## Background
University and company labs that write walking and balancing controllers need a bipedal humanoid robot to run them on. It needs no head and no hands. Each lab changes its software weekly, repairs the robot itself, and hangs it in a gantry whenever its power is off. About 30 robots are needed a year.

## Goals
- 18 driven axes: three at each hip, one at each knee, one at each ankle (pitch), three at each shoulder, one at each elbow.
- Peak joint torque: 85 N m at hip roll and hip pitch, 36 N m at hip yaw, 90 N m at the knee, 39 N m at the ankle, 36 N m at each arm axis.
- At least 500 degrees a second at hip roll, hip pitch, knee and ankle.
- Able to kneel and crouch: from the straight leg, at least 90 degrees forward at the hip, 135 at the knee, and 50 each way at the ankle.
- Arm reach of at least 550 mm from the shoulder axis, with 1 kg at the tip.
- At least 10 minutes of hard untethered walking on one charge.
- A stop on the robot and one from a distance. Either removes power from all drives, leaves the computer running, and needs a deliberate restart.
- Any drive can be exchanged in the lab without a machine shop.

## Constraints
- Height with straight legs, lifting points included: 1.3 to 1.65 m.
- Width with the forearms held forward: at most 700 mm.
- Mass, ready to walk: at most 40 kg.
- Supply: 48 V nominal.
- The gantry's spreader has two hooks of 10 mm rod, side by side, 126 mm apart.
- Flat floors in dry rooms.

---

## What one leg has to hold

I budget 30 kg. My running sum of the pieces comes nearer 34 kg, an estimate until a robot is weighed, so I work the loads at 35 kg, or 343 N.

On one leg, the hip roll axis carries the robot's weight at half the leg spacing. With legs 260 mm apart that is 343 x 0.13 = 45 N m. In a crouch, with the thigh 24 degrees from upright, the knee stands 370 x sin 24 = 150.5 mm ahead of the hip and holds about 343 x 0.1505 = 52 N m. With all the weight on the tip of a foot that reaches 95 mm ahead of the ankle, the ankle holds 33 N m. The brief's peaks leave room above all three. The continuous ratings need not reach them, because a walk shares the load between two legs. A crouch with level thighs needs both legs: each knee then holds up to 343 / 2 x 0.37 = 63 N m, which is above its continuous 38.5 and so can't last, but one alone up to 127, beyond its 90.

At the shoulder, 1 kg at 653 mm takes 9.81 x 0.653 = 6.4 N m before the arm's own weight.

## Keeping weight out of the shin

A leg that must swing at 500 degrees a second should be light at its lower end. Each kilogram at the knee adds 0.37² = 0.14 kg m² about the hip; at the ankle it adds 0.73² = 0.53. A drive on the knee axis would be simplest, but I put the knee drive on the hip pitch axis instead, on the outer side of the thigh, opposite the pitch drive.

Something must then carry 90 N m down the thigh. A rod between two cranks is stiff and cheap to make. But the knee sweeps 156 degrees between its stops, so the cranks would come within 12 degrees of their dead points. A 45 mm throw would keep a lever of only 9 mm there, and the rod would see nearly 10 kN. Ropes on two equal pulleys keep the same lever everywhere. On a 66 mm circle, the drive's 95 N m is a pull of 95 / 0.033 = 2.9 kN. Three 2.5 mm steel ropes of 4.6 kN each break at 13.8 kN, and the pulley is 26 times the rope's diameter. Two turnbuckles set them to 700 N. I take 5% off for the ropes' losses, which leaves 90 N m at the knee.

The ankle sweeps only 122 degrees, so there the rod wins. Its drive sits in the shank, 99 mm from the knee axis, and a 45 mm crank moves the heel through a parallelogram. The worst lever, on the stops, is 22 mm; 39 N m then puts 1.8 kN into the rod. An 11 x 8 mm bar of 7075 buckles at about 4.5 kN over its 270 mm.

At the hip I compare yaw first with roll first. With yaw first, the large roll drive turns with the leg, and at 33 degrees its rear rim comes within 5 mm of the robot's centre plane. With roll first, both roll drives stay on the pelvis, and the drive that swings between roll and yaw is a small one. Each roll axis runs between the drive's own bearing and a 6804 ball bearing in the front bridge, 131 mm apart, so the 85 N m of the pitch drive becomes 650 N at each. The yaw drive's output bearing is only 50 mm in bore, so a second crossed-roller bearing of 80 x 91 mm under the cradle takes the leg's bending.

## Eighteen drives in three sizes

A lab can stock three sets of motors and gears, not nine. The 132 mm size serves hip roll, hip pitch and knee; the 80 mm size serves hip yaw and all arm axes; a slim 70 mm one serves the ankle.

The large motor gives 1.45 N m continuously and 4.3 at peak. For 40 N m I need about 28:1, which is beyond one planetary stage. Two stages in one ring give 30.25:1. At 94% efficiency:

- Large: 1.45 / 4.3 x 30.25 x 0.94 = 41 / 122 N m, listed at 40.5 rated. The drivers hold the peak to 85, or 95 at the knee.
- Small: 0.26 / 0.78 x 51.75 x 0.94 = 12.6 / 38 N m, for 36.
- Ankle: 0.4 / 1.2 x 40.11 x 0.94 = 15 / 45 N m, for 39.

The price is rotor inertia, which grows with the square of the ratio. Footfalls will be felt in the ropes.

All housings are turned from 6061 and, but for the output flange, filled from the rear, with bearing seat, threads and stator seat bored in one chucking so that they share an axis. Each rear cover carries the driver board, which reads a magnet in the rotor. There are no brakes: the gantry holds the robot when power is off.

## Frame, skin and leads

At 30 robots a year I avoid special tooling where I can. The pelvis's front bridge and rear plate, the cradles, yokes, thighs and shanks are milled from 7075. Each thigh is a shallow box closed by a cover, so ropes and pulleys go in from the side. The trunk's four walls are 6 mm 6061 plates, laser-cut into open frames. The chest shell is nylon, printed from powder with 1.6 mm walls. Only the rubber arm tips have a mould.

The battery, 13S2P with 48 V and 8 Ah, stands on the pelvis deck under a bent strap. A 50 A fuse and a contactor lead to the power board, and two solid-state relays feed leg and arm rails. The relays sit at the open waist, where a tool or a ring across bare terminals could short the 48 V and burn someone, so a nylon cover, printed like the shell, is screwed over each, with a separate opening for every 48 V lead. The stop button, a radio contact and the brake resistor's thermal cut-out lie in one self-holding loop that drops contactor and relays together. The computer hangs on a separate fused logic supply.

Each leg's 10 mm harness crosses to the yaw axis on a bow, then loops to the knee drive. The ankle's cores run down the thigh and through the hollow knee axle, whose 19 mm bore passes their plug. Leads that cross a joint are clamped or tied on both sides of it, ahead of their plugs. There are two exceptions: above the hip the leg harness only passes through a guide beside the waist, and along the thigh the ankle's cores lie loose in a clipped conduit, so that they can twist with the knee.

## Building it and opening it again

Drives are built and tested on the bench. The roll drives go on the rear plate; cradle, yaw drive, yoke and pitch drive hang on as one hip; bridge and deck close the pelvis. Battery, side plates, front lattice, back wall and neck follow, then legs, shell and arms. In each leg the lower leg goes into the open thigh, the cover closes it, the ropes are joined, and the knee axle slides in by hand.

For service, dowels with a pulling thread let a hip come off its roll drive, but only once the battery is out, the deck unscrewed and the front bridge off. The yaw drive is awkward too: the bearing under it is bonded and must be warmed first.

## Against the brief

- **Axes:** met, 18.
- **Peak torques:** met by calculation at hip roll and pitch, where the motor could give 122 N m for 85, and at the ankle, 45 for 39, with the ankle rod checked on its stops. To be confirmed on the bench. The small drives, 38 for 36, and the knee, 90.25 for 90, hang on assumed losses, so they aren't shown until these are measured. If they are higher, the small motor must be stronger, and the knee's 95 N m limit must rise, with cradle and tendon worked out afresh.
- **Speed:** met at 48 V, 600 degrees a second for 500 at the four leg axes; the large motor then turns at 3,025 rpm of its 3,100. At an empty pack's 39 V only about 500 is left, so the voltage at which hard walking must end has to be worked out. From 25 degrees ahead of each end of its range the knee is slower, and in the last 16 it stays under 500; the buyer has yet to be asked whether that will do.
- **Ranges:** met; hip 100 forward for 90, knee 150 for 135, ankle 56 down and 60 up for 50.
- **Reach:** met, 653 mm for 550.
- **1 kg at the tip:** met for short holds, with 36 N m at the shoulder. Held level for long, load and arm together come close to the 12.5 N m rating; to be tested.
- **Ten minutes:** 8 Ah at the controller's sustained limit of 32 A is 15 minutes of nominal capacity; to be tested. The windings' heat over that time must first be worked out from a gait's torques.
- **Stops and restart:** met by the circuit, to be tested. The 48 V leaves every drive, and only the start button restores it. 12 V stays on the driver boards to keep the joints' zeros; a gate on each board holds its motor off below 21 V. Away from the gantry either stop drops the robot, so how people keep clear of it is still to be settled with the buyer.
- **Drive exchange:** to be tested. Hand tools and warm air should do, but a roll drive needs the pelvis opened.
- **Height:** met, 1,464 mm over the lifting eyes, within 1,300 to 1,650.
- **Width:** met, about 535 mm of the 700 allowed, over the harness loops, with the upper arms straight down.
- **Mass:** met on the estimate of 34 kg, under 40; to be weighed.
- **Supply:** met, 48 V.
- **Gantry:** met, two eyes 126 mm apart with 13 mm openings. The jerk of a caught fall is to be tested.
- **Floors and rooms:** met; the drives have only 0.25 mm gap seals, so they must stay dry.

Some weak spots stay open. Standing on one leg exceeds the continuous ratings, so winding thermistors must end it. A leg that lets go drops the robot, so the driver boards, which also cut back when their own transistors run hot, must first warn the computer in time to set the other foot down; how early has to be worked out from the heating of windings and transistors. The ropes wear; I plan to change them after 500,000 strides, a figure still to be tested. A knee that hits its stop at full speed could load the rope anchors to about their 7 kN proof load, and a torn anchor lets the knee fold. Labs rewrite their controllers weekly, so the knee driver's own firmware brakes ahead of the stop. At the knee the rotor's 0.00025 kg m² counts 30.25² times, which is 0.23 kg m², and the lower leg adds about 0.1. At 600 degrees a second, or 10.5 rad/s, that is 0.5 x 0.33 x 10.5² = 18 J, and 45 N m, half the peak, stops it in 0.4 rad, or 23 degrees. So from 25 degrees ahead of each end of its range the driver lets a knee go no faster than that torque can stop, and past the end it only lets it creep onto the stop. The lower leg's share is an estimate, so the angle is to be tested in the gantry. A robot that drops onto a bending knee can overrun this brake, as its weight alone takes 52 N m in a crouch, and a stop pressed in mid-swing can take away the power to brake, so before the robot walks again the knee must be driven at full torque against both its stops in the gantry, while its encoder watches for slack ropes. Arms that hang straight would strike the knee drives, so they must stand out by ten degrees or so.

One need is still missed: the driver boards' warning before they cut back is not yet in the model that follows, and it holds up the release.

design.py (build123d, millimetres) builds the pieces and their assembly, and ends with product, the parts list, where each made piece names the folder of its shop programs. Part 1 of 5:

FILE: design.py
"""Headless research biped: 18 driven axes, tendon knees, rod-driven ankles."""

import math
from collections import defaultdict
from functools import cache
from itertools import combinations
from types import SimpleNamespace as Sizes

from build123d import *


# ---- Skeleton. The robot faces -y, so its left side is +x.
LEG_X, SHOULDER_X = 130, 202
THIGH, SHANK, ANKLE_HEIGHT, HIP_DROP = 370, 360, 35, 134
SHOULDER_Z, UPPER_ARM, FOREARM = 494, 308, 345  # heights on the trunk count from the hip roll axes
HIP_FLEX, KNEE_FLEX, ARM_BACK, ELBOW_FLEX = 24, 47, 8, 28
ARM_OUT, ARM_TWIST = {"left": 16.5, "right": 15.5}, {"left": 16, "right": 21}
ANKLE_FLEX = KNEE_FLEX - HIP_FLEX
ROLL_Z = ANKLE_HEIGHT + SHANK * math.cos(math.radians(ANKLE_FLEX)) + THIGH * math.cos(math.radians(HIP_FLEX)) + HIP_DROP
RANGES = {"hip roll": (-15, 30), "hip yaw": (-30, 30), "hip pitch": (-30, 100), "knee": (0, 150), "ankle": (-56, 60),  # from the straight limb
          "shoulder pitch": (-60, 150), "shoulder roll": (0, 120), "arm twist": (-90, 90), "elbow": (0, 120)}
OVERRUN = 3  # a hard stop stands so far past each end of a range
STOPS = {name: (low - OVERRUN, high + OVERRUN) for name, (low, high) in RANGES.items()}
MIDDLE, SWEEP = {name: (low + high) / 2 for name, (low, high) in STOPS.items()}, {name: high - low for name, (low, high) in STOPS.items()}

# ---- Fits and screws. Every screw and nut goes in with medium threadlocker; the steel is bought quenched and tempered
PRESS, SLIP, BOND, RETAINED, SNUG, LEAD_IN, EDGE = 0.04, 0.05, 0.06, 0.03, 0.01, 0.5, 0.3  # RETAINED: play for retaining compound; SNUG: a bearing's seat
PIN_PRESS, AXLE_PRESS, SEAL_GAP, RELIEF = 0.03, 0.05, 0.25, 0.5  # RELIEF keeps a housing's lip off the turning ring
PITCH = {2.5: 0.45, 3: 0.5, 4: 0.7, 5: 0.8}  # ISO 261 coarse
CLEAR = {2.5: 2.9, 3: 3.4, 4: 4.5, 5: 5.5}  # ISO 273 medium
CAP_HEAD = {3: 5.5, 4: 7, 5: 8.5}  # ISO 4762
BUTTON_HEAD = {2.5: (4.7, 1.5), 3: (5.7, 1.65), 4: (7.6, 2.2), 5: (9.5, 2.75)}  # ISO 7380
SUNK_HEAD = 2.24  # ISO 10642, times the thread
KEY = {2.5: 1.5, 3: 2, 4: 2.5, 5: 3}
BALL_BEARINGS = {"6800": (10, 19, 5, 12.9), "6801": (12, 21, 5, 14.9), "6802": (15, 24, 5, 17.9), "6804": (20, 32, 7, 23.8),  # bore, outside, width, inner ring
                 "6904": (20, 37, 9, 25.5), "6905": (25, 42, 9, 30.5)}
DOWELS = {"Dowel": (5, 12), "Stop dowel": (6, 12), "Long dowel": (3, 20), "Key dowel": (4, 12), "Ring dowel": (4, 8)}  # ISO 2338 m6; each is set with retaining compound in the piece that it is pressed into
PULL_THREAD = 3, 5  # in the end of a DIN 7979 D dowel: size and depth
DOWEL_FLOAT = 0.5  # a slot lets a dowel stand so far off its place each way, and holds it across

# ---- Drives, in three sizes. z = 0 is the housing's front and the rest lies toward -z
LIP, ROLLER_WIDTH, RECESS, PIN_OUT, COVER_FLOOR, BOARD = 2, 5, 1, 3, 1.5, 1.6
MAGNET_D, MAGNET_H, MAGNET_SUNK, WINDING, PORT_WIDTH, LEAD_PLAY = 6, 2.5, 1, 3, 15, 0.2
FINE_PITCH, SHIELD_LIP, RUN_OUT, SPIGOT = 0.75, 2, 1.5, 1.5  # the shield screws in, to 30 N m; in a small drive it clamps gear ring and output bearing
CLAMP_THREAD, CLAMP_NOSE, CLAMP_RING = 92, 2.5, 9.5  # the ring nut on a large drive's output bearing, tightened to 60 N m
NIP = 0.15  # a flange's seat is so much shorter than each output bearing, which may be 0.075 under its width: the output screws clamp the inner ring
FIRST_WIDTH, PLANET_WEB, SPIDER, THRUST_PIN, CARRIER_CAP = 2.5, 1, 2, 3, 1.5  # the first stage's planets ride on a floating spider, which carries the second sun
RING_D, RING_LUG, RING_CIRCLE, RING_SCREW_AT = 94, 3.5, 106, 10


def gearing(module, ring_teeth, sun_teeth):
    """Two planetary stages in one ring: the pitch diameters of ring and suns, and the ratio."""
    return {"gear_bore": module * ring_teeth, "suns": [module * teeth for teeth in sun_teeth], "ratio": round(math.prod(1 + ring_teeth / teeth for teeth in sun_teeth), 2)}


ARM = Sizes(name="Arm", gears="Arm", large=False, d=80, length=51, cover=11, nose_d=65, nose=5, bolt_circle=73, bolts=6, bolt=3, tie_circle=74, closers=(-75, 75),
            roller=(50, 61), rollers=1, face=5, flange_bore=26, out_circle=36, out=4, pin=5, carrier=7.5,
            gear_d=63, step=9.5, gear_start=10, gear_end=29, keys=(-120, -60, 60, 120), key_d=4, key_z=12.5,
            **gearing(module=0.5, ring_teeth=116, sun_teeth=(16, 22)), planet_gap=1, planet_width=6, rim=2,
            shield_d=66, shield=2.2, boss=12, bearing="6800", shaft_bore=3, grip=0.03, hub_nose=1, rotor_key=(2, 4, 1.2, 1),  # DIN 6885: width, length, depth in shaft and in hub
            stator=(68, 46), stack=8, coils=12, lead=1.2, rotor_bore=38, board_d=52, board_circle=44, socket=(17, 34, 5.5), plug=(13, 5.5), rated=12.5, peak=36, speed=400)
ANKLE = Sizes(name="Ankle", gears="Ankle", large=False, d=70, length=70, cover=10, nose_d=57, nose=32, tie_circle=64, closers=(-90, 90),
              roller=(40, 51), rollers=2, face=2, flange_bore=18, out_circle=28, out=3, pin=4, carrier=6,
              gear_d=53, step=12.5, gear_start=13, gear_end=35, keys=(-75, -105, 180, 105, 75), key_d=5, key_z=15.5,
              **gearing(module=0.5, ring_teeth=96, sun_teeth=(18, 18)), planet_gap=1, planet_width=8.5, rim=2,
              shield_d=56, shield=2.2, boss=12, bearing="6800", shaft_bore=4, grip=0.03, hub_nose=1, rotor_key=ARM.rotor_key,
              stator=(58, 37), stack=20, coils=12, lead=1.2, rotor_bore=29, board_d=52, board_circle=44, socket=ARM.socket, plug=ARM.plug, rated=13, peak=39, speed=600)
HIP = Sizes(name="Hip", gears="Stance", large=True, d=132, length=57, cover=22, nose_d=100, nose=15, bolt_circle=124, bolts=8, bolt=4, tie_circle=126, closers=(),
            roller=(80, 91), rollers=1, face=2, flange_bore=40, out_circle=52, out=5, pin=6, carrier=10,
            gear_d=115, step=20, gear_start=17.5, gear_end=32,
            **gearing(module=0.8, ring_teeth=108, sun_teeth=(24, 24)), planet_gap=0.5, planet_width=6.5, rim=2.5,
            shield_d=118, shield=1.6, boss=13, bearing="6802", shaft_bore=7, grip=0.04, hub_nose=2, rotor_key=(4, 6, 2.5, 1.8),
            stator=(120, 96), stack=10, coils=24, lead=2.2, rotor_bore=87, board_d=84, board_circle=70, socket=(31, 48, 18.5), plug=(13, 12), rated=40.5, peak=85, speed=600)
KNEE_DRIVE = Sizes(**{**vars(HIP), "peak": 95})  # motor and gears give 122 N m; the drivers hold the peak to what cradle and tendon bear
HIP_PLATE, HIP_CAP_D, DRUM_CIRCLE, ANKLE_PLATE, ANKLE_CAP_D = 6, 93, 82, 8, 58
REAR_DOWELS, REAR_DOWEL_DEPTH = (-105, 105), 4.5
STOP_ARC, STOP_ARC_D, STOP_ARC_HALF, FINGER, TWIST_ARC_AT, PITCH_ARC_AT = 6, 66, 67, 7.5, 90, 90  # the stop on the nose of a shoulder pitch or twist drive, and the finger that meets it
FINS, FIN_START, FIN_PITCH, FIN_GAP, FIN_ROOT = 8, 16, 3, 1.5, 71
FLUTES, FLUTE_R, FLUTE_DEPTH, FLUTE_LENGTH = 12, 5, 3, 10
ROLL_FLANGE_D, ROLL_FLANGE, ROLL_CIRCLE, ROLL_BOLTS = 96, 5, 85, 8
KNEE_NOSE, KNEE_FLANGE_D, KNEE_FLANGE_END, KNEE_BODY_D, KNEE_COLLAR, KNEE_CIRCLE = 2, 136, 12, 126, 46, 108
KNEE_HOLES, KNEE_HOLE_ROWS = 12, ((3.5, 17.5, 6), (4.2, 25.5, 3.5))  # diameter, from the front, depth
HIP_SLOT, KNEE_POCKET = (5.5, 16, 12), (101, 123, 17, 12.5)  # for lightness: width or diameters, half angle, depth
DRUM_D, DRUM_LENGTH, DRUM_WALL, DRUM_CORNER, DRUM_PORT, DRUM_PORT_D = 148, 38, 1, 3, 59, 19  # the port passes the plug
COVER_PILOT_D, COVER_PILOT, ELBOW_GAP = 20, 1.5, 5

# ---- Pelvis and trunk
DECK_Z, DECK, FRAME_IN, PLATE = 43, 14, 72, 6
FRAME_OUT, FRAME_FRONT, FRAME_BACK, FRAME_TOP, NECK = FRAME_IN + PLATE, -76, 72, 538, 45
BRIDGE, BRIDGE_NOTCH, BRIDGE_TOP, LOBE_R, ARCH_R, CAP_D, CAP_HEAD_H, BRIDGE_LIP = 20, 48, 63, 28, 330, 37, 3, 2
REAR_PLATE, RING_R, HORN_Z = 8, 68, 95
REAR_BACK = FRAME_BACK + REAR_PLATE
DECK_BOLTS = [(x, -63) for x in (-28, 0, 28)], [(x, 72.5) for x in (-45, 0, 45)]
DECK_DOWELS = [(x, -63) for x in (-36.5, 36.5)], [(x, 72.5) for x in (-22.5, 22.5)]  # they bring the roll axes' front and rear bearings into line
ROLL_DRIVE_TURN, ROLL_LUG, ROLL_LUG_END = 22.5, (42, 50, 10), 59.5
DECK_SIDE_BOLTS = [(y, DECK_Z + DECK / 2) for y in (-40, 5, 50)]
LATTICE_FOOT_BOLTS = [(x, DECK_Z + DECK / 2) for x in (-42, -14, 14, 42)]
LATTICE_BOLT_Z, BACK_BOLT_Z, HORN_BOLT_Z, LATTICE_TOP, BACK_PLATE_Z = (85, 190, 300, 395), (275, 350, 420), 85, 410, (250, 445)
RUNGS, RUNG, STILE = (54, 150, 252, 350, 445), 6.5, 8
TOP_PLATE, COLLAR, COLLAR_HEIGHT, EYE_X = 10, 3, 40, 63
TOP_BOLTS = [(y, FRAME_TOP - TOP_PLATE / 2) for y in (-33, 33)]
COLLAR_BOLTS, COLLAR_HOLES = [(x, FRAME_TOP - TOP_PLATE / 2) for x in (-44, -22, 0, 22, 44)], [(x, FRAME_TOP - 23) for x in (-66, 0, 66)]
BATTERY, BATTERY_R, BATTERY_FRONT, BATTERY_SUNK, BATTERY_PAD, BUMPER = (130, 62, 150), 9, -69.5, 2, 1, 20
STRAP, STRAP_WIDTH, STRAP_BEND, STRAP_FOOT, STRAP_TAB = 3, 64, 3, 26, 19
STRAP_TAB_BOLTS, FUSE_BOX, FUSE_BOX_Y, FUSE_BOX_PITCH = [(-26, 219), (26, 219)], (36, 48, 22), -37, 30
LATTICE_PORT, LATTICE_PORT_D, LATTICE_HOLES = (0, 243), 25, [(x, 64) for x in (-65.5, 0, 65.5)]
STRAP_BOLTS, IMU_BOLTS, RADIO_BOLTS = [(-16, 11), (16, 11)], [(-16, 44), (16, 44)], [(-35, -14), (35, -14)]
RELAY, RELAY_X, RELAY_Z, RELAY_PITCH = (45, 58, 23), 45, 148, 47.6  # the usual panel-mount solid-state relay
RELAY_COVER, RELAY_LEADS, RELAY_COVER_PITCH = 1.6, 4.5, 72  # its insulating cover: wall, room for the leads over the relay, and screws
COMPUTER, COMPUTER_Z, VESA = (100, 100, 34), 310, 75  # VESA 75
POWER_BOARD, POWER_Z, POWER_HOLES, SPACER = (110, 120), 350, (100, 110), 8
SIGNAL, MAIN = Sizes(socket=(0, 9, 5.5), plug=(13, 5.5)), Sizes(socket=(0, 17, 8.5), plug=(16, 8.5))
SOCKET_PITCH, ANTENNA_AT, SHOULDER_NOTCH = 18, (-48, -2), (31, 462)
PORTS = {"battery": ("Main", 0, -90), "leg relay": ("Main", -1, -90), "arm relay": ("Main", 1, -90), "left leg": ("Large", 2, -90), "right leg": ("Large", -2, -90),  # size, place along the edge, edge
         "left arm": ("Small", -2, 90), "right arm": ("Small", 2, 90), "stop": ("Signal", -1, 90), "main switch": ("Signal", 1, 90), "radio": ("Signal", 0, 90),
         "left branch": ("Small", -1, 0), "brake": ("Small", 0, 0), "computer": ("Signal", 1, 0), "bus": ("Signal", 2, 0),
         "right branch": ("Small", 1, 180), "relay control": ("Signal", 0, 180), "contactor": ("Signal", -1, 180)}
SOCKETS = {"Main": MAIN, "Large": HIP, "Small": ARM, "Signal": SIGNAL}
POWER_PINS = {"Main": (3.5, 3.6, 2.9), "Large": (3.5, 3.4, 2.4), "Small": (2, 2.6, 1.9)}  # from the socket's back, from its middle, hole
CONTACTOR, RESISTOR, UNIT_Y, UNIT_PITCH, UNIT_FOOT = (34, 38, 36), (36, 16, 16), -5, 44, 3  # on the fourth rung from the bottom of the side plates
UNIT_BOLTS = [(UNIT_Y + y * UNIT_PITCH / 2, RUNGS[3]) for y in (-1, 1)]
COMB_Y, COMB_Z, COMB = 8, 134, (25, 30, 78)
COMB_BOLTS = [(COMB_Y + y, RUNGS[1]) for y in (-20, 20)]

# ---- Chest shell: the corners of its facets, on the left side
SHELL, SEAM, CHEST_FRONT, CHEST_BACK, CHEST_BOTTOM, CHEST_TOP = 1.6, 0.6, -122, 112, 209, 505
CHEST = [(76, -68, CHEST_TOP), (134, -62, 466), (133, -58, 375), (119, -82, 309), (98, -90, CHEST_BOTTOM), (50, -112, CHEST_BOTTOM),
         (50, CHEST_FRONT, 387), (50, CHEST_FRONT, 372), (26, CHEST_FRONT, 412), (26, -99, 462),
         (76, 0, CHEST_TOP), (136, 0, 466), (143, 0, 395), (121, 0, CHEST_BOTTOM),
         (76, 80, CHEST_TOP), (118, 76, 460), (122, 74, 380), (100, 80, CHEST_BOTTOM), (60, CHEST_BACK, 440), (60, CHEST_BACK, 250), (60, 102, CHEST_BOTTOM)]
PANEL_EDGE = [(76, 520), (76, 414), (50, 387), (50, 229)]
WINDOW, WINDOW_Z, PANE, CAMERA_PITCH = (38, 33), 392, 2, 22
WING_BOLTS, FLANK_BOLT, TAB = [(63, 255), (63, 375)], (-40, RUNGS[2]), 3
BACK_BOLTS = [(x, z) for x in (-52, 52) for z in (257, 438)]
PANEL, PANEL_HOLE = {"Stop button": (30, 420), "Start button": (0, 420), "Main switch": (-30, 420), "Charge socket": (0, 274)}, 16

HARNESS, BRANCH, FEED, LEAD, THIN, CORE = 10, 9, 7, 5, 4, 2.6  # cables
CLIPS, BAND, BAND_WIDTH, SQUEEZE = {"Branch clip": BRANCH, "Feed clip": FEED, "Lead clip": LEAD}, 1, 8, 0.5  # P-clips; SQUEEZE: of a jacket in a screwed clamp
LEAD_CLAMP, LEAD_CLAMP_BOLTS, LEAD_SHELF, LEAD_PITCH = (41, 48, 13, 8), [(44.5, -9.5), (44.5, 9.5)], 3, 5.2  # outside a small drive's port: from, to, half width, height
TAPPING, TAPPING_LENGTH, TAPPING_PILOT = 2.9, 9.5, 2.3
THIGH_CLIP_X, KNEE_CLIP_X, YOKE_CLIP, SIDE_CLIPS = (145, 216), 340, (-4, 17.5), [(45, RUNGS[1]), (45, RUNGS[4])]
BOW_TIE_X, BOW_TIE_Z, ARM_TIE_Z, DUCT_TIE_X, TIE = 24, (25, 0), -164, 26, 0.8

# ---- Hip
CRADLE_HALF, CRADLE_FRONT, CRADLE_NOSE, CRADLE_BOTTOM, CRADLE_TOP, CRADLE_WALL = 55, 54, 33, -32, 37, 3.5
ROLL_HUB_Y, ROLL_HUB, ROLL_HUB_BOLT_Z, YAW_Z, TRUNNION_DEPTH = 52, 12, 17, -20, 12
YAW_PORT = 60  # the yaw drive's lead leaves outward and rearward, away from the side plate
CHEEK_X, YOKE_HALF, YOKE_OUT, YOKE_BOTTOM, YOKE_CEILING, YOKE_WALL = -37, 45, 15.5, -68, -36, 9
BOW_BLOCK, BOW, BOW_X, BOW_TOP, BOW_BAR, BOW_FOOT = 11.5, 8, 80, 55, 7, (-57, -38)
BOW_BLOCK_BOLTS = [(y * (YOKE_HALF - 5), -50) for y in (-1, 1)]
BOW_BOLTS = [(0, -52.5), (0, -42.5)]
YAW_PIN_R, YAW_PIN_AT, YAW_SLOT, YAW_SLOT_DEPTH, PITCH_PIN_R, PITCH_RECESS_D = 50, 40, 5.5, 4, 53.3, 113.6  # the stops

# ---- Leg. Along the link is +x, rearward +y, outward +z
HUB_R, HUB_IN, HUB_OUT, BEAM_HALF, FORK_HALF, SLOT_HALF = 64, -21, 16, 14, 23, 9.5
THIGH_ROOT, THIGH_END, THIGH_WALL, SKIN, KNEE_R, KNEE_FRONT, WALL_END, BACK_OPEN, FORK_START = 52, 37, 2.5, 2, 25, 40, 22, 86, 50
COVER_BOLT_X, ISLAND_BOLTS, ISLAND_DOWEL, HUB_LUGS, LUG_Z = (85, 145, 208, 238), [(304, -6), (326, -6)], (315, -6), (90, 135), 5.5
THIGH_WINDOWS = [(72, 141), (149, 212), (220, 280)]
PULLEY_D, PULLEY, ROPE, ROPE_PITCH, GROOVE, PULLEY_CIRCLE, (DOWEL, DOWEL_LENGTH) = 66, 10, 2.5, 3, 2.7, 37, DOWELS["Dowel"]  # three steel ropes side by side, on 26 times their diameter
FERRULE, FERRULE_IN, FERRULE_OUT, TANG, TANG_WIDTH, TANG_END, TANG_SCREW = 12, 28.5, 36, 4, 8, 21.5, 25.5
TURNBUCKLE, TURNBUCKLE_D, TURNBUCKLE_START, SCALLOP = 60, 10, 41, 3.5  # each turnbuckle travels 90 mm with the knee
TONGUE = (-SLOT_HALF + 0.5 + PULLEY, SLOT_HALF - 0.5)
ROPE_Z, ANCHOR_AT, PULLEY_LANDS = TONGUE[0] - PULLEY / 2, -RANGES["knee"][1] / 2, PULLEY_D - 1
KNEE_BEARING, SHEAVE_BEARING, BEARING_SUNK, SHEAVE_BEARING_Z, HEAD_ROOM = "6905", "6904", 1.5, -10, 12.5  # HEAD_ROOM: round a sunk M5
AXLE_BORE, AXLE_THREAD, AXLE_PITCH, NUT, KNEE_SPACER_D, STOP_WALL = 19, 24, 1, 5, 29, 4.5  # the bore passes the ankle's plug
SHANK_HALF, HEAD_R, MOTOR_AT, MOTOR_BOSS, SHANK_BACK, ANKLE_R = 13, 26, (92, -37), 19, 9, 16
BEAM_TOP, BEAM_END, ANKLE_SADDLE, ANKLE_LUG = 9, 6, 19, (16, 23)  # half depths of the solid beam, and the stops against the foot
STOP_ROUND = 1  # on the tips of the shank's stops
MOTOR_WAY, MOTOR_FAR = math.degrees(math.atan2(MOTOR_AT[1], MOTOR_AT[0])), math.hypot(*MOTOR_AT)
DUCT_BOLTS, DUCT_CAP, DUCT_HALF, DUCT_FLOOR, ENCODER_R = [(52.5, -9), (60.5, -9)], (-36, -30), 14, 1.5, 17.75
DUCT_LEAD_Z = DUCT_CAP[0] + DUCT_FLOOR + THIN / 2
THROW, THROW_UP, CRANK, CRANK_D, ROD_Z, ROD, ROD_PIN, BUSH_D, CRANK_SEAT = 45, 10, 7, 66, 28, 8, 8, 10, 10
CRANK_ROOM = 2  # round the crank's tip, with the knee folded to its stop
ROD_LENGTH = math.hypot(SHANK - MOTOR_AT[0], MOTOR_AT[1])
SOLE, FOOT_PLATE, TOE, HEEL, BALL_HALF, WAIST_HALF, HEEL_HALF = 4, 4, 95, 75, 37, 25, 31
FOOT_FORK, FOOT_SLOT, FOOT_LUG, RIB, JIG_HOLE = 22, 7, 8, 9, (-14.5, -14)
ANKLE_AXLE, AXLE_NECK, AXLE_SCREW, ANKLE_BUSH_D, SHIM = 12, 10, 4, 14, 0.5  # a bush in each cheek takes the offset rod's moment
ANKLE_TONGUE = 2 * (FOOT_SLOT - SHIM - SLIP)

# ---- Arm
LINK, CHEEK_R, LINK_BASE, LINK_DROP = 7, 32, 6, 52
DRIVE_HALF = (ARM.length + ARM.cover) / 2
BRACKET_X = FRAME_OUT + 2 * DRIVE_HALF + ARM.face - RECESS - SHOULDER_X
TWIST_Z = -(LINK_DROP + LINK_BASE + 2 * DRIVE_HALF)
ARM_HUB_D, ARM_HUB, TUBE_D, TUBE_BORE, TUBE_PLUG, TUBE_SLOTS, SLOT_WIDTH = 56, 21, 50, 45, 12, 6, 12
ELBOW_X, ELBOW_R, BAR_Z, BAR, BAR_HALF, FORK_Z, FORK_BASE, FORK_R, BASE_HALF, INNER_CHEEK = 34, 41, 44, 7, 23, 43, 7, 30, 22, 7
FORK_IN, FORK_OUT = ELBOW_X - 2 * DRIVE_HALF - ELBOW_GAP, ELBOW_X + ARM.face - RECESS
CHEEK_BOLTS = [(y, -FORK_Z - FORK_BASE / 2) for y in (-15, 0, 15)]
BAR_BOLTS = [(y, BAR_Z + BAR / 2) for y in (-15, 15)]
TUBE_TOP = TWIST_Z - ARM.face + RECESS - LINK
TUBE_LENGTH = UPPER_ARM + TUBE_TOP - BAR_Z - BAR
ROLL_PADS, ROLL_PAD, ROLL_PAD_HALF, ELBOW_LUG = (65.6, 75), 3.5, 10, 9  # the stops of shoulder roll and elbow
FORE_D, FORE_WALL, FORE_LENGTH, FORE_SLOTS, TIP_D, TIP, TIP_SOCKET = 40, 1.5, 250, [(18, 112), (126, 214)], 52, 75, 30


# ---- Sketches

def polar(r, angle, centre=(0, 0)):
    return centre[0] + r * math.cos(math.radians(angle)), centre[1] + r * math.sin(math.radians(angle))


def circle_of(count, d, start=0, centre=(0, 0)):
    return [polar(d / 2, start + k * 360 / count, centre) for k in range(count)]


def tangent(point, centre, r, side):
    """Where a line from the point touches the circle."""
    dx, dy = point[0] - centre[0], point[1] - centre[1]
    return polar(r, math.degrees(math.atan2(dy, dx) + side * math.acos(r / math.hypot(dx, dy))), centre)


def both_sides(half):
    """A half outline, and its mirror image about the sketch's y axis."""
    return [*half, *[(-c[0], *c[1:]) for c in half[::-1] if c[0]]]


def both_edges(half):
    """A half outline, and its mirror image about the sketch's x axis."""
    return [*half, *[(c[0], -c[1], *c[2:]) for c in half[::-1] if c[1]]]


def turning(corners):
    return math.copysign(1, sum(a[0] * b[1] - a[1] * b[0] for a, b in zip(corners, [*corners[1:], corners[0]])))


def outline(corners, r=0):
    """A polygon of corners (x, y) or (x, y, radius); r rounds those without a radius."""
    corners = list(corners)[::int(turning(corners))]
    with BuildSketch() as sketch:
        Polygon(*[c[:2] for c in corners], align=None)
        for c in corners:
            if radius := c[2] if len(c) > 2 else r:
                fillet(sketch.vertices().sort_by_distance((*c[:2], 0))[0], radius)
    return sketch.sketch


def block(x0, x1, y0, y1, r=0):
    return outline([(x0, y0), (x1, y0), (x1, y1), (x0, y1)], r)


def disc(d, centre=(0, 0), bore=0):
    with BuildSketch() as sketch:
        with Locations(centre):
            Circle(d / 2)
            if bore:
                Circle(bore / 2, mode=Mode.SUBTRACT)
    return sketch.sketch


def hull(a, ra, b, rb):
    """Two circles and the band between their common tangents."""
    way, lean = math.degrees(math.atan2(b[1] - a[1], b[0] - a[0])), math.degrees(math.acos((ra - rb) / math.dist(a, b)))
    return merged([disc(2 * ra, a), disc(2 * rb, b), outline([polar(ra, way + lean, a), polar(ra, way - lean, a), polar(rb, way - lean, b), polar(rb, way + lean, b)])])


def dowel_slot(d, centre):
    """It runs along x."""
    with BuildSketch() as sketch:
        with Locations(centre):
            SlotCenterToCenter(2 * DOWEL_FLOAT, d)
    return sketch.sketch


def eye_plate(r, *corners):
    """A circle about the origin that runs out on tangents to the corners, which are listed anticlockwise."""
    return merged([disc(2 * r), outline([(0, 0), tangent(corners[0], (0, 0), r, -1), *corners, tangent(corners[-1], (0, 0), r, 1)])])


def sector(start, end, d, bore=0):
    """The part of a disc or ring between two angles."""
    return merged([disc(d, bore=bore)], within=outline([(0, 0), *[polar(d, start + (end - start) * k / 4) for k in range(5)]]))


def arc_slot(r, start, end, width):
    with BuildSketch() as sketch:
        SlotArc(Edge.make_circle(r, start_angle=start, end_angle=end), width)
    return sketch.sketch


def merged(parts, less=(), within=None, r=0, where=lambda v: True):
    """Sketches joined and trimmed; r rounds the sharp corners that are left."""
    with BuildSketch() as sketch:
        for part in parts:
            add(part)
        for part in less:
            add(part, mode=Mode.SUBTRACT)
        if within:
            add(within, mode=Mode.INTERSECT)
        if r:
            fillet([v for v in sketch.vertices() if where(v) and is_sharp(v, sketch.edges())], r)
    return sketch.sketch


def is_sharp(vertex, edges):
    a, b = [e % end for e in edges for end in (0, 1) if (e @ end - Vector(vertex)).length < 1e-4][:2]
    return abs(a.dot(b)) < 0.999


def truss_window(nodes, bar, r=2.5):
    """The opening that bars of that width leave between convex nodes."""
    nodes, corners = [Vector(n) for n in nodes], []
    for a, b, c in zip([nodes[-1], *nodes], nodes, [*nodes[1:], nodes[0]]):
        u, v = (a - b).normalized(), (c - b).normalized()
        corners.append(tuple(b + (u + v) * (bar / 2 / abs(u.cross(v).Z)))[:2])
    return outline(corners, r)


def broken(profile):
    """A turned section of (diameter, z) or (diameter, z, chamfer) as points (radius, z), with its square outer edges chamfered."""
    points, way, out = [Vector(p[0] / 2, p[1]) for p in profile], turning(profile), []
    for given, a, b, c in zip(profile, [points[-1], *points], points, [*points[1:], points[0]]):
        u, v = (a - b).normalized(), (c - b).normalized()
        size = given[2] if len(given) > 2 else min(EDGE, (a - b).length / 3, (c - b).length / 3)
        out += [b + u * size, b + v * size] if size and b.X and v.cross(u).Z * way > 0.99 else [b]
    return [(round(p.X, 4), round(p.Y, 4)) for p in out]


def section(profile):
    return Plane.XZ * outline(broken(profile))


def ring_profile(bore, d, z0, z1):
    return [(bore, z0), (d, z0), (d, z1), (bore, z1)]


# ---- Features, made in the part that is being built

UP, DOWN, PLUS_X, MINUS_X, PLUS_Y, MINUS_Y = (0, 0, 1), (0, 0, -1), (1, 0, 0), (-1, 0, 0), (0, 1, 0), (0, -1, 0)
FRONT, SIDE = Plane.XZ, Plane.YZ  # the first looks toward -y, the second toward +x


def frame(origin, z, x):
    return Plane(origin, x_dir=x, z_dir=z).location


def boss(sketch, start, end, plane=Plane.XY, mode=Mode.ADD):
    extrude(plane.offset(start) * sketch, end - start, dir=plane.z_dir, mode=mode)


def pocket(sketch, start, end, plane=Plane.XY):
    boss(sketch, start, end, plane, Mode.SUBTRACT)


def spots(points, level, out=UP):
    """Places on a face that looks toward out, at that coordinate; the points give the two other coordinates in order."""
    k = [abs(v) for v in out].index(1)
    return [Plane((*p[:k], level, *p[k:2]), z_dir=out).location for p in points]


def radial(angles, d, z):
    return [Plane((*polar(d / 2, a), z), z_dir=(*polar(1, a), 0)).location for a in angles]


def spaced(count, start=0):
    return [start + k * 360 / count for k in range(count)]


def hole(places, *steps):
    """A stepped hole at each place: (diameter, depth) along its wall, from the mouth inward."""
    wall = outline([(0, 0), *[(d / 2, -depth) for d, depth in steps], (0, -steps[-1][1])])
    cutter = Solid.revolve((Plane.XZ * wall).face(), 360, Axis.Z)
    with Locations(*places):
        add(cutter, mode=Mode.SUBTRACT)


def drill(places, d, depth):
    hole(places, (d, 0), (d, depth))


def tap(places, m, depth):
    """A blind thread, with its core hole three pitches deeper."""
    hole(places, (m, 0), (m, depth), (m - PITCH[m], depth), (m - PITCH[m], depth + 3 * PITCH[m]))


def countersink(places, m, depth):
    hole(places, (SUNK_HEAD * m, 0), (CLEAR[m], (SUNK_HEAD * m - CLEAR[m]) / 2), (CLEAR[m], depth))


def counterbore(places, m, sunk, depth):
    hole(places, (CAP_HEAD[m] + 1, 0), (CAP_HEAD[m] + 1, sunk), (CLEAR[m], sunk), (CLEAR[m], depth))


def seat(places, d, depth, lead=LEAD_IN):
    """A bore with a lead-in."""
    hole(places, (d + 2 * lead, 0), (d, lead), (d, depth))


CENTRE = [(0, 0)]


# ---- Standard parts

def hex_socket(m, top):
    with BuildSketch(Plane.XY.offset(top)) as sketch:
        RegularPolygon(KEY[m] / 2, 6, major_radius=False)
    return sketch.sketch


@cache
def make_screw(kind, m, length):
    """ISO 4762 cap, ISO 7380 button, ISO 10642 sunk or ISO 4026 set screw."""
    wide, high = BUTTON_HEAD[m] if kind == "Button" else (CAP_HEAD.get(m), m)
    head = {"Cap": [(wide / 2, high), (wide / 2, 0), (m / 2, 0)], "Button": [(wide / 4, high), (wide * 0.42, high / 2), (wide / 2, 0), (m / 2, 0)],
            "Sunk": [(SUNK_HEAD * m / 2, 0), (m / 2, (m - SUNK_HEAD * m) / 2)], "Set": [(m / 2, 0)]}[kind]
    with BuildPart() as screw:
        revolve(Plane.XZ * outline([(0, head[0][1]), *head, (m / 2, -length), (0, -length)]), Axis.Z)
        extrude(hex_socket(m, head[0][1]), -0.45 * m, mode=Mode.SUBTRACT)
    return screw.part


@cache
def make_ring(bore, d, z0, z1):
    """A plain ring with broken edges: a bearing's race, a bush, a spacer."""
    with BuildPart() as ring:
        revolve(section(ring_profile(bore, d, z0, z1)), Axis.Z)
    return ring.part


def make_dowel(kind):
    d, length = DOWELS[kind]
    with BuildPart() as dowel:
        revolve(section([(0, 0), (d, 0, 0.4), (d, length, 0.4), (0, length)]), Axis.Z)
    return dowel.part


def make_pull_dowel():
    """Hardened, m6; a screw in its outer end draws it from a blind hole."""
    with BuildPart() as dowel:
        revolve(section([(0, 0), (DOWEL + SNUG, 0, 0.4), (DOWEL + SNUG, DOWEL_LENGTH), (0, DOWEL_LENGTH)]), Axis.Z)
        tap(spots(CENTRE, DOWEL_LENGTH), *PULL_THREAD)
    return dowel.part


def make_ball_race(name, inner):
    bore, d, width, split = BALL_BEARINGS[name]
    return make_ring(bore, split, 0, width) if inner else make_ring(split + 0.1, d, 0, width)


def make_roller_race(size, inner):
    """Thin crossed-roller bearing, RAU series."""
    bore, d = size.roller
    return make_ring(bore, (bore + d) / 2 - 0.05, 0, ROLLER_WIDTH) if inner else make_ring((bore + d) / 2 + 0.05, d, 0, ROLLER_WIDTH)


def make_tapping_screw():
    """Pan head, for plastics."""
    with BuildPart() as screw:
        revolve(Plane.XZ * outline([(0, 2.4), (1.8, 2.4), (2.75, 1.4), (2.75, 0), (TAPPING / 2, 0), (TAPPING / 2, 2.3 - TAPPING_LENGTH), (0.3, -TAPPING_LENGTH), (0, -TAPPING_LENGTH)]), Axis.Z)
        pocket(merged([Rot(0, 0, a) * block(-1.4, 1.4, -0.3, 0.3) for a in (0, 90)]), 1, 2.4)
    return screw.part


def clip_height(d):
    return d / 2 + BAND


def clip_reach(d):
    """From the cable to the screw."""
    return d / 2 + 5


def make_p_clip(d):
    """Its screw draws the band tight round the cable, which runs along y."""
    centre = (0, clip_height(d))
    with BuildPart() as clip:
        boss(merged([disc(d + 2 * BAND, centre), block(0, clip_reach(d) + 4, 0, 2 * BAND)], [disc(d, centre)]), -BAND_WIDTH / 2, BAND_WIDTH / 2, FRONT)
        drill(spots([(clip_reach(d), 0)], 2 * BAND), CLEAR[3], 2 * BAND)
    return clip.part


def make_tie(d, corners, width, head=0):
    """Lashes a cable on its axis to a bar that lies toward -x and has those corners on each side."""
    bundle = eye_plate(d / 2, *both_edges(corners))
    band = merged([offset(bundle, TIE), *[block(d / 2, d / 2 + head, -head / 2, head / 2) for _ in range(bool(head))]], [bundle])
    with BuildPart() as tie:
        boss(band, -width / 2, width / 2)
    return tie.part


def make_grommet(bore, neck, wall):
    """In a wall from z = 0 downward."""
    lip = neck + 3
    with BuildPart() as grommet:
        revolve(section([(bore, 1.5), (lip, 1.5), (lip, 0), (neck, 0), (neck, -wall), (lip, -wall), (lip, -wall - 2, 0.8), (bore, -wall - 2)]), Axis.Z)
    return grommet.part


# ---- Drives

def out_screws(size):
    return circle_of(6, size.out_circle, 30)


def out_pins(size):
    return circle_of(2, size.out_circle)


def ties(size):
    return circle_of(4, size.tie_circle, 45)


def on_tie_circle(size, angles):
    return [polar(size.tie_circle / 2, a) for a in angles]


def mount_bolts(size):
    return circle_of(size.bolts, size.bolt_circle, 180 / size.bolts)


def board_screws(size):
    return circle_of(2, size.board_circle, 45)


def phase_angles(size):
    return [180 + k * 360 / size.coils for k in (-1, 0, 1)]


def phase_pads(size):
    return [polar(size.board_d / 2 - 3, a) for a in phase_angles(size)]


def sensor_pad(size):
    """Where the leads of the winding's thermistor reach the board."""
    return polar(size.board_d / 2 - 3, phase_angles(size)[2] + (16 if size.large else 28))


def roller_end(size):
    return LIP + size.rollers * ROLLER_WIDTH


def flange_d(size):
    return size.roller[0] + 4


def iron(size):
    """Rear and front of the stator's iron."""
    return 7 - size.length, 7 - size.length + size.stack


def rotor_back(size):
    return 5.5 - size.length


def take_output(size, at, thickness, pin_depth=None):
    """Recess, screw holes and pin holes of a link on a drive's output; at lies on the link's near face and looks away from the drive."""
    seat([at * s for s in spots(CENTRE, 0, DOWN)], flange_d(size) + 0.1, RECESS, EDGE)
    countersink([at * s for s in spots(out_screws(size), thickness)], size.out, thickness)
    drill([at * s for s in spots(out_pins(size), 0, DOWN)], size.pin, pin_depth or thickness)


def shield_seat(size):
    """The housing's thread: diameter, pitch, rear and front."""
    return size.shield_d, FINE_PITCH, iron(size)[1], SHIELD_LIP + EDGE - size.gear_end


def shield_rim(size, past=0):
    """The shield's thread, likewise."""
    return size.shield_d, FINE_PITCH, -size.gear_end - size.shield, SHIELD_LIP + past - size.gear_end


def clamp_seat():
    """A large housing's thread for the ring nut, likewise."""
    return CLAMP_THREAD, FINE_PITCH, EDGE - HIP.gear_start, RELIEF - roller_end(HIP) - CLAMP_NOSE


def clamp_rim(past=0):
    """The ring nut's thread: diameter, pitch, front and rear."""
    return CLAMP_THREAD, FINE_PITCH, -roller_end(HIP) - CLAMP_NOSE, CLAMP_NOSE - roller_end(HIP) - CLAMP_RING - past


def housing_bore(size, threaded=True):
    """The stepped bore that takes output bearing, gear ring, shield and stator from the rear; its lip makes a gap seal round the flange.
    The output bearing goes in with retaining compound, which keeps its outer ring from creeping in a warm housing."""
    def inside_thread(d, pitch, rear, front):
        core = d - 0.8
        return [*([(d, rear, 0), (d, front), (core, front, 0)] if threaded else [(core, rear)]), (core, front + RUN_OUT)]

    d, seal = size.roller[1], flange_d(size) + 2 * SEAL_GAP
    rear, front = shield_seat(size)[2:]
    to_bearing = [(RING_D, -size.step), (RING_D, clamp_seat()[2]), *inside_thread(*clamp_seat()), (d - SNUG, -roller_end(size))] if size.large else [(d - SNUG, -size.step)]
    return [(size.stator[0], -size.length, LEAD_IN), (size.stator[0], rear), *inside_thread(*shield_seat(size)), (size.gear_d, front + RUN_OUT), (size.gear_d, -size.step),
            *to_bearing, (d - SNUG, -LIP), (d - 4, -LIP), (d - 4, RELIEF - LIP), (seal, RELIEF - LIP), (seal, 0)]


def key_holes(size, d):
    return radial(size.keys, d, -size.key_z)


def ring_screws():
    return [polar(RING_CIRCLE / 2, a + way * RING_SCREW_AT) for a in spaced(4) for way in (-1, 1)]


def ring_dowels():
    return circle_of(2, RING_CIRCLE)


def take_gear_ring(web):
    """Threads and dowel holes through the web of a large housing."""
    drill(spots(ring_screws(), -HIP.step, DOWN), 3, web)
    drill(spots(ring_dowels(), -HIP.step, DOWN), DOWELS["Ring dowel"][0], web)


def nose(size, length=None):
    return [(size.nose_d - SLIP, 0, LEAD_IN), (size.nose_d - SLIP, -(length or size.nose))]


def arm_housing_profile(flanged, threaded=True):
    shoulder = [(ROLL_FLANGE_D, -ARM.nose), (ROLL_FLANGE_D, -ARM.nose - ROLL_FLANGE), (ARM.d, -ARM.nose - ROLL_FLANGE)] if flanged else [(ARM.d, -ARM.nose)]
    return [*housing_bore(ARM, threaded), *nose(ARM), *shoulder, (ARM.d, -ARM.length)]


def fin_grooves():
    return [(FIN_ROOT, -FIN_START - k * FIN_PITCH - FIN_GAP, -FIN_START - k * FIN_PITCH) for k in range(FINS)]


@cache
def make_arm_housing(flanged=False):
    with BuildPart() as housing:
        revolve(section(arm_housing_profile(flanged)), Axis.Z)
        for root, z0, z1 in fin_grooves():
            pocket(disc(ARM.d + 2, bore=root), z0, z1)
        flute_circle = ARM.d + 2 * (FLUTE_R - FLUTE_DEPTH)
        pocket(merged([disc(2 * FLUTE_R, c) for c in circle_of(FLUTES, flute_circle)]), -ARM.length, FLUTE_LENGTH - ARM.length)
        if flanged:
            drill(spots(circle_of(ROLL_BOLTS, ROLL_CIRCLE, 180 / ROLL_BOLTS), -ARM.nose), ARM.bolt, ROLL_FLANGE)
        else:
            pocket(merged([disc(2 * FLUTE_R, c) for c in circle_of(FLUTES, flute_circle, 180 / FLUTES)]), -ARM.nose - FLUTE_LENGTH + 1, -ARM.nose)
            tap(spots(mount_bolts(ARM), -ARM.nose), ARM.bolt, 7)
            tap(spots(on_tie_circle(ARM, ARM.closers), -ARM.length, DOWN), 3, 6.5)
            drill(spots(on_tie_circle(ARM, REAR_DOWELS), -ARM.length, DOWN), DOWELS["Long dowel"][0], REAR_DOWEL_DEPTH + 1)
        tap(spots(ties(ARM), -ARM.length, DOWN), 3, 9)
        drill(key_holes(ARM, ARM.d), ARM.key_d, (ARM.d - ARM.gear_bore) / 2)
    return housing.part


def ankle_housing_profile(threaded=True):
    return [*housing_bore(ANKLE, threaded), *nose(ANKLE), (ANKLE.d, -ANKLE.nose), (ANKLE.d, -ANKLE.length)]


@cache
def make_ankle_housing():
    with BuildPart() as housing:
        revolve(section(ankle_housing_profile()), Axis.Z)
        drill(spots(ties(ANKLE), -ANKLE.nose), CLEAR[3], ANKLE.length - ANKLE.nose)
        tap(spots(on_tie_circle(ANKLE, ANKLE.closers), -ANKLE.length, DOWN), 3, 9)
        drill(key_holes(ANKLE, ANKLE.nose_d), ANKLE.key_d + 0.1, (ANKLE.nose_d - ANKLE.gear_bore) / 2)
    return housing.part


def hip_housing_profile(threaded=True):
    return [*housing_bore(HIP, threaded), *nose(HIP), (HIP.d, -HIP.nose), (HIP.d, -HIP.length)]


@cache
def make_hip_housing():
    width, half, depth = HIP_SLOT
    with BuildPart() as housing:
        revolve(section(hip_housing_profile()), Axis.Z)
        tap(spots(mount_bolts(HIP), -HIP.nose), HIP.bolt, 9.5)
        pocket(merged([Rot(0, 0, a) * arc_slot((HIP.d + HIP.gear_d) / 4, -half, half, width) for a in spaced(HIP.bolts)]), -HIP.nose - depth, -HIP.nose)
        take_gear_ring(HIP.step - HIP.nose)
        tap(spots(ties(HIP), -HIP.length, DOWN), 3, 7)
    return housing.part


def knee_bolts():
    return circle_of(HIP.bolts, KNEE_CIRCLE, 180 / HIP.bolts)


def knee_housing_profile(threaded=True):
    return [*housing_bore(KNEE_DRIVE, threaded), *nose(HIP, KNEE_NOSE), (KNEE_FLANGE_D, -KNEE_NOSE), (KNEE_FLANGE_D, -KNEE_FLANGE_END, 1), (KNEE_BODY_D, -KNEE_FLANGE_END),
            (KNEE_BODY_D, -KNEE_COLLAR), (HIP.d, -KNEE_COLLAR), (HIP.d, -HIP.length)]


@cache
def make_knee_housing():
    inner, outer, half, depth = KNEE_POCKET
    with BuildPart() as housing:
        revolve(section(knee_housing_profile()), Axis.Z)
        tap(spots(knee_bolts(), -KNEE_NOSE), HIP.bolt, 7)
        pocket(merged([sector(a - half, a + half, outer, inner) for a in spaced(HIP.bolts)], r=3.2), -KNEE_NOSE - depth, -KNEE_NOSE)
        take_gear_ring(HIP.step - KNEE_NOSE - depth)
        tap(spots(ties(HIP), -HIP.length, DOWN), 3, 7)
        for d, z, deep in KNEE_HOLE_ROWS:  # for the pin spanner that holds it while ring nut and shield are tightened
            drill(radial(spaced(KNEE_HOLES), KNEE_BODY_D, -z), d, deep)
    return housing.part


def flange_profile(size):
    end = size.rollers * NIP - roller_end(size)
    return [(size.flange_bore, size.face), (flange_d(size), size.face), (flange_d(size), -LIP), (size.roller[0] + SNUG, -LIP), (size.roller[0] + SNUG, end, LEAD_IN), (size.flange_bore, end, LEAD_IN)]


def make_flange(size):
    with BuildPart() as flange:
        revolve(section(flange_profile(size)), Axis.Z)
        drill(spots(out_screws(size), size.face), CLEAR[size.out], size.face + roller_end(size))
        drill(spots(out_pins(size)[size.large:], size.face), size.pin, size.face + roller_end(size))
        if size.large:  # its pins stand far apart, so one lies in a radial slot
            pocket(dowel_slot(size.pin, out_pins(size)[0]), -roller_end(size), size.face)
        lightening = circle_of(12, 66, 15) if size.large else [polar(size.out_circle / 2 + 1, a) for a in (60, 120, 240, 300)]
        drill(spots(lightening, size.face), 2 * size.out, size.face + roller_end(size))
    return flange.part


def clamp_ring_profile():
    (d, _, front, rear), bore, plain, face = clamp_rim(), flange_d(HIP) + 3, HIP.roller[1] - 0.4, -roller_end(HIP)
    return [(bore, face), (plain, face), (plain, front), (d, front), (d, rear), (plain, rear), (plain, face - CLAMP_RING), (bore, face - CLAMP_RING)]


def make_clamp_ring():
    """Ring nut of a large drive, slotted for a tube spanner. It meets nothing but the output bearing's outer ring."""
    back = -roller_end(HIP) - CLAMP_RING
    with BuildPart() as ring:
        revolve(section(clamp_ring_profile()), Axis.Z)
        pocket(merged([Rot(0, 0, a) * block(HIP.roller[0] / 2, RING_D / 2, -4, 4) for a in spaced(6)]), back, back + CLAMP_NOSE - EDGE)
    return ring.part


def shield_profile(size):
    _, d, width, _ = BALL_BEARINGS[size.bearing]
    front, back, bore = -size.gear_end, -size.gear_end - size.boss, d - SNUG
    lip, stop = front + SHIELD_LIP, shield_seat(size)[3] + RUN_OUT
    if size.large:
        inside, spigot, neck = size.gear_d - 3, size.gear_d - RETAINED, size.shield_d - 1.1
        pilot = [(inside, front), (inside, stop + SPIGOT), (spigot, stop + SPIGOT), (spigot, stop), (neck, stop, 0), (neck, lip)]
    else:
        pilot = [(size.gear_d - 2 + RETAINED, z) for z in (front, lip)]
    return [(bore, front), *pilot, (size.shield_d, lip), (size.shield_d, front - size.shield), (d + 5, front - size.shield), (d + 5, back),
            (bore, back), (bore, back + width), (d - 2.5, back + width), (d - 2.5, front - width), (bore, front - width)]

def make_shield(size):
    """Threaded on its rim. A small one is centred on the gear ring, a large one in the housing; a pin spanner reaches its two holes past the rotor."""
    with BuildPart() as shield:
        revolve(section(shield_profile(size)), Axis.Z)
        drill(spots(circle_of(2, size.stator[1] + 6), -size.gear_end), 3.2, size.shield)
    return shield.part


def hub_seat(size):
    return BALL_BEARINGS[size.bearing][0] - 1


def rotor_hub_profile(size):
    race, collar, back = BALL_BEARINGS[size.bearing][3], -size.gear_end - size.boss, rotor_back(size)
    return [(hub_seat(size), collar), (race - 0.5, collar), (race - 0.5, collar - size.hub_nose), (size.rotor_bore - BOND, collar - size.hub_nose), (size.rotor_bore - BOND, back + 1),
            (size.rotor_bore + 3, back + 1), (size.rotor_bore + 3, back), (hub_seat(size), back)]


def hub_keyway(size):
    """Width, reach from the axis, rear and front."""
    return size.rotor_key[0], hub_seat(size) / 2 + size.rotor_key[3], rotor_back(size), -size.gear_end - size.boss


def make_rotor_hub(size):
    """Keyed, and pressed onto the sun's shaft behind both bearings with retaining compound, on the bench, with the sun standing on the anvil."""
    width, reach, back, front = hub_keyway(size)
    with BuildPart() as hub:
        revolve(section(rotor_hub_profile(size)), Axis.Z)
        pocket(block(0, reach, -width / 2, width / 2), back, front)
        if size.large:
            drill(spots(circle_of(6, 54), rotor_back(size), DOWN), 22, size.boss)
    return hub.part


def key_outline(size):
    width, _, sunk, _ = size.rotor_key
    return block(hub_seat(size) / 2 - sunk, hub_seat(size) / 2 - sunk + width, -width / 2, width / 2)


def make_rotor_key(size):
    with BuildPart() as key:
        boss(key_outline(size), 0, size.rotor_key[1])
    return key.part


def cover_plate(size):
    return {"Hip": HIP_PLATE, "Ankle": ANKLE_PLATE}.get(size.name, size.cover)


SHELF_Z = -ARM.length - (ARM.socket[2] + LEAD - SQUEEZE) / 2


def make_cover(size, stub=False):
    """Rear cover: four ribs carry the board, the tie screws and the pads that centre it. Two more screws keep it shut where the ties come with the link."""
    face, back, plate = -size.length, -size.length - size.cover, cover_plate(size)
    shelf = size is ARM and not stub
    closers, dowels = size.closers * (not stub), REAR_DOWELS * shelf
    ribs = [hull(polar(size.board_circle / 2, a), 3.75, polar(size.d / 2 + 5, a), 3.75) for a in spaced(4, 45)]
    lugs = [disc(7, c) for c in on_tie_circle(size, closers + dowels)]
    with BuildPart() as cover:
        boss(disc(size.d), face - plate, face)
        if shelf:  # outside the port, for the lead clamp
            _, end, half, _ = LEAD_CLAMP
            boss(merged([disc(size.d - 0.1), block(0, end, -half, half, 2)], r=3.2), SHELF_Z - LEAD_SHELF, SHELF_Z)
        if plate < size.cover:
            cap = HIP_CAP_D if size.large else ANKLE_CAP_D
            boss(disc(cap), back, face - plate)
            pocket(merged([disc(cap - 3.5)], ribs, r=3.2), back + COVER_FLOOR, face)
        pocket(merged([disc(size.d - 4)], ribs + lugs, r=3.2), face - plate + COVER_FLOOR, face)
        if size.large:
            pocket(block(30, size.socket[1] + 3, -PORT_WIDTH / 2 - 2, PORT_WIDTH / 2 + 2, 3.2), face - size.socket[2] - 1, face)
            tap(spots(drum_screws(), back, DOWN), 3, 6)
        else:
            pocket(block(20, size.d, -PORT_WIDTH / 2, PORT_WIDTH / 2), SHELF_Z if shelf else face - size.socket[2] - 1, face)
        boss(merged(ribs, within=disc(size.stator[0] - SLIP, bore=size.stator[0] - 5)), face, face + 2)
        if stub:
            shaft, _, width, race = BALL_BEARINGS["6801"]
            boss(disc(race - 0.5), back - ELBOW_GAP, back)
            boss(disc(shaft + SNUG / 2), back - ELBOW_GAP - width, back - ELBOW_GAP)
        elif size is ARM:
            boss(disc(COVER_PILOT_D - 0.2), back - COVER_PILOT, back)
            drill(spots(LEAD_CLAMP_BOLTS, SHELF_Z), CLEAR[3], LEAD_SHELF)
            drill(spots(on_tie_circle(size, dowels), face), DOWELS["Long dowel"][0], plate)
        drill(spots(ties(size) + on_tie_circle(size, closers), face), CLEAR[3], plate)
        tap(spots(board_screws(size), face), 2.5, 5.2)
    return cover.part


@cache
def make_lead_clamp():
    """Squeezes one or two leads onto the cover's shelf, so that their plugs take none of the flexing"""
    start, end, half, high = LEAD_CLAMP
    leads = both_sides([(LEAD_PITCH / 2, LEAD / 2 - SQUEEZE)])
    with BuildPart() as clamp:
        boss(block(start, end, -half, half, 2), 0, high)
        pocket(merged([hull((y, 0), LEAD / 2, (y, z), LEAD / 2) for y, z in leads] + [block(-LEAD_PITCH / 2, LEAD_PITCH / 2, 0, LEAD - 1.5)]), start, end, SIDE)
        drill(spots(LEAD_CLAMP_BOLTS, high), TAPPING_PILOT, high)
    return clamp.part


@cache
def make_stop_arc():
    """On the shoulder round a small drive's nose; the link's finger meets its two ends"""
    with BuildPart() as arc:
        boss(sector(-STOP_ARC_HALF, STOP_ARC_HALF, ARM.d, ARM.nose_d + 0.6), 0, STOP_ARC)
        drill(spots(stop_arc_bolts(), STOP_ARC), CLEAR[ARM.bolt], STOP_ARC)
    return arc.part


def stop_arc_bolts():
    return [polar(ARM.bolt_circle / 2, k * 360 / ARM.bolts) for k in (-1, 0, 1)]


def finger(joint, at, bore=STOP_ARC_D):
    """As wide as the stop arc and the joint's sweep leave it."""
    half = 180 - STOP_ARC_HALF - SWEEP[joint] / 2
    return sector(at - half, at + half, ARM.d, bore)


def drill_for_socket(kind, at):
    along, across, d = POWER_PINS[kind]
    drill([at * s for s in spots(both_edges([(SOCKETS[kind].socket[0] + along, across)]), BOARD)], d, BOARD)


def make_driver_board(size):
    with BuildPart() as board:
        boss(disc(size.board_d), 0, BOARD)
        drill(spots([(x, -y) for x, y in board_screws(size)], BOARD), 2.7, BOARD)
        drill(spots(phase_pads(size), BOARD), size.lead + LEAD_PLAY, BOARD)
        drill_for_socket("Large" if size.large else "Small", Location())
    return board.part


def make_socket(size):
    """Keyed socket for power and bus. The large one stands on a foot, so that its plug slides out over the cover's plate."""
    (start, end, high), (wide, tall) = size.socket, size.plug
    low, top = BOARD + high - tall, BOARD + high
    with BuildPart() as socket:
        boss(outline([(-wide / 2, low), (wide / 2, low), (wide / 2, top - 1.5), (wide / 2 - 1.5, top), (-wide / 2, top)]), start, end, SIDE)
        if tall < high:
            boss(block(start, end - 6, -wide / 2, wide / 2), BOARD, low)
    return socket.part


def make_stator(size):
    (d, bore), (back, front) = size.stator, iron(size)
    with BuildPart() as stator:
        revolve(section(ring_profile(bore, d - BOND, back, front)), Axis.Z)
        with BuildSketch(Plane.XY.offset(back - WINDING)):
            with PolarLocations((d + bore) / 4 - 1, size.coils):
                Rectangle((d - bore) / 2 - 4, bore * 2.6 / size.coils)
        extrude(amount=size.stack + 2 * WINDING)
    return stator.part


def make_magnet_ring(size):
    return make_ring(size.rotor_bore, size.stator[1] - 1, rotor_back(size) + 1, iron(size)[1] + 0.5)


def make_encoder_magnet():
    with BuildPart() as magnet:
        boss(disc(MAGNET_D), MAGNET_SUNK - MAGNET_H, MAGNET_SUNK)
    return magnet.part


def make_gear_ring(size):
    """Drawn to its pitch circle. The large one is centred by its rim, and has four lugs for screws and for the dowels, which lie in radial slots and take only the torque.
    The small ones run on as a sleeve to the output bearing, slotted for the housing's dowels."""
    with BuildPart() as ring:
        if size.large:
            revolve(section(ring_profile(size.gear_bore, RING_D - RETAINED, stages(size)[0].rear, -size.gear_start)), Axis.Z)
            boss(merged([sector(a - RING_SCREW_AT - 4, a + RING_SCREW_AT + 4, size.gear_d - 1, RING_D - 1) for a in spaced(4)]), -size.step - RING_LUG, -size.step)
            countersink(spots(ring_screws(), -size.step - RING_LUG, DOWN), 3, RING_LUG)
            pocket(merged([dowel_slot(DOWELS["Ring dowel"][0], c) for c in ring_dowels()]), -size.step - RING_LUG, -size.step)
        else:
            d, pilot, sleeve, front, step = size.gear_d - RETAINED, size.gear_d - 2, size.roller[1] - 0.4, -roller_end(size), SHIELD_LIP + 0.2 - size.gear_end
            revolve(section([(size.gear_bore, front), (sleeve, front), (sleeve, -size.gear_start), (d, -size.gear_start), (d, step), (pilot, step), (pilot, -size.gear_end), (size.gear_bore, -size.gear_end)]), Axis.Z)
            pocket(merged([Rot(0, 0, a) * block(size.gear_bore / 2 - 1, size.gear_d, -size.key_d / 2, size.key_d / 2) for a in size.keys]), -size.key_z - size.key_d / 2 - RELIEF, front)
    return ring.part


def stages(size):
    """The motor's stage and the output's: pitch diameters of sun and planets, the circle of the planets' axes, their rear and their front."""
    second = -roller_end(size) - size.carrier - size.planet_gap
    first = second - size.planet_width - SPIDER - 2 * RELIEF
    return [Sizes(sun=sun, planet=(size.gear_bore - sun) / 2, circle=(size.gear_bore + sun) / 2, rear=front - width, front=front)
            for sun, front, width in zip(size.suns, (first, second), (FIRST_WIDTH, size.planet_width))]
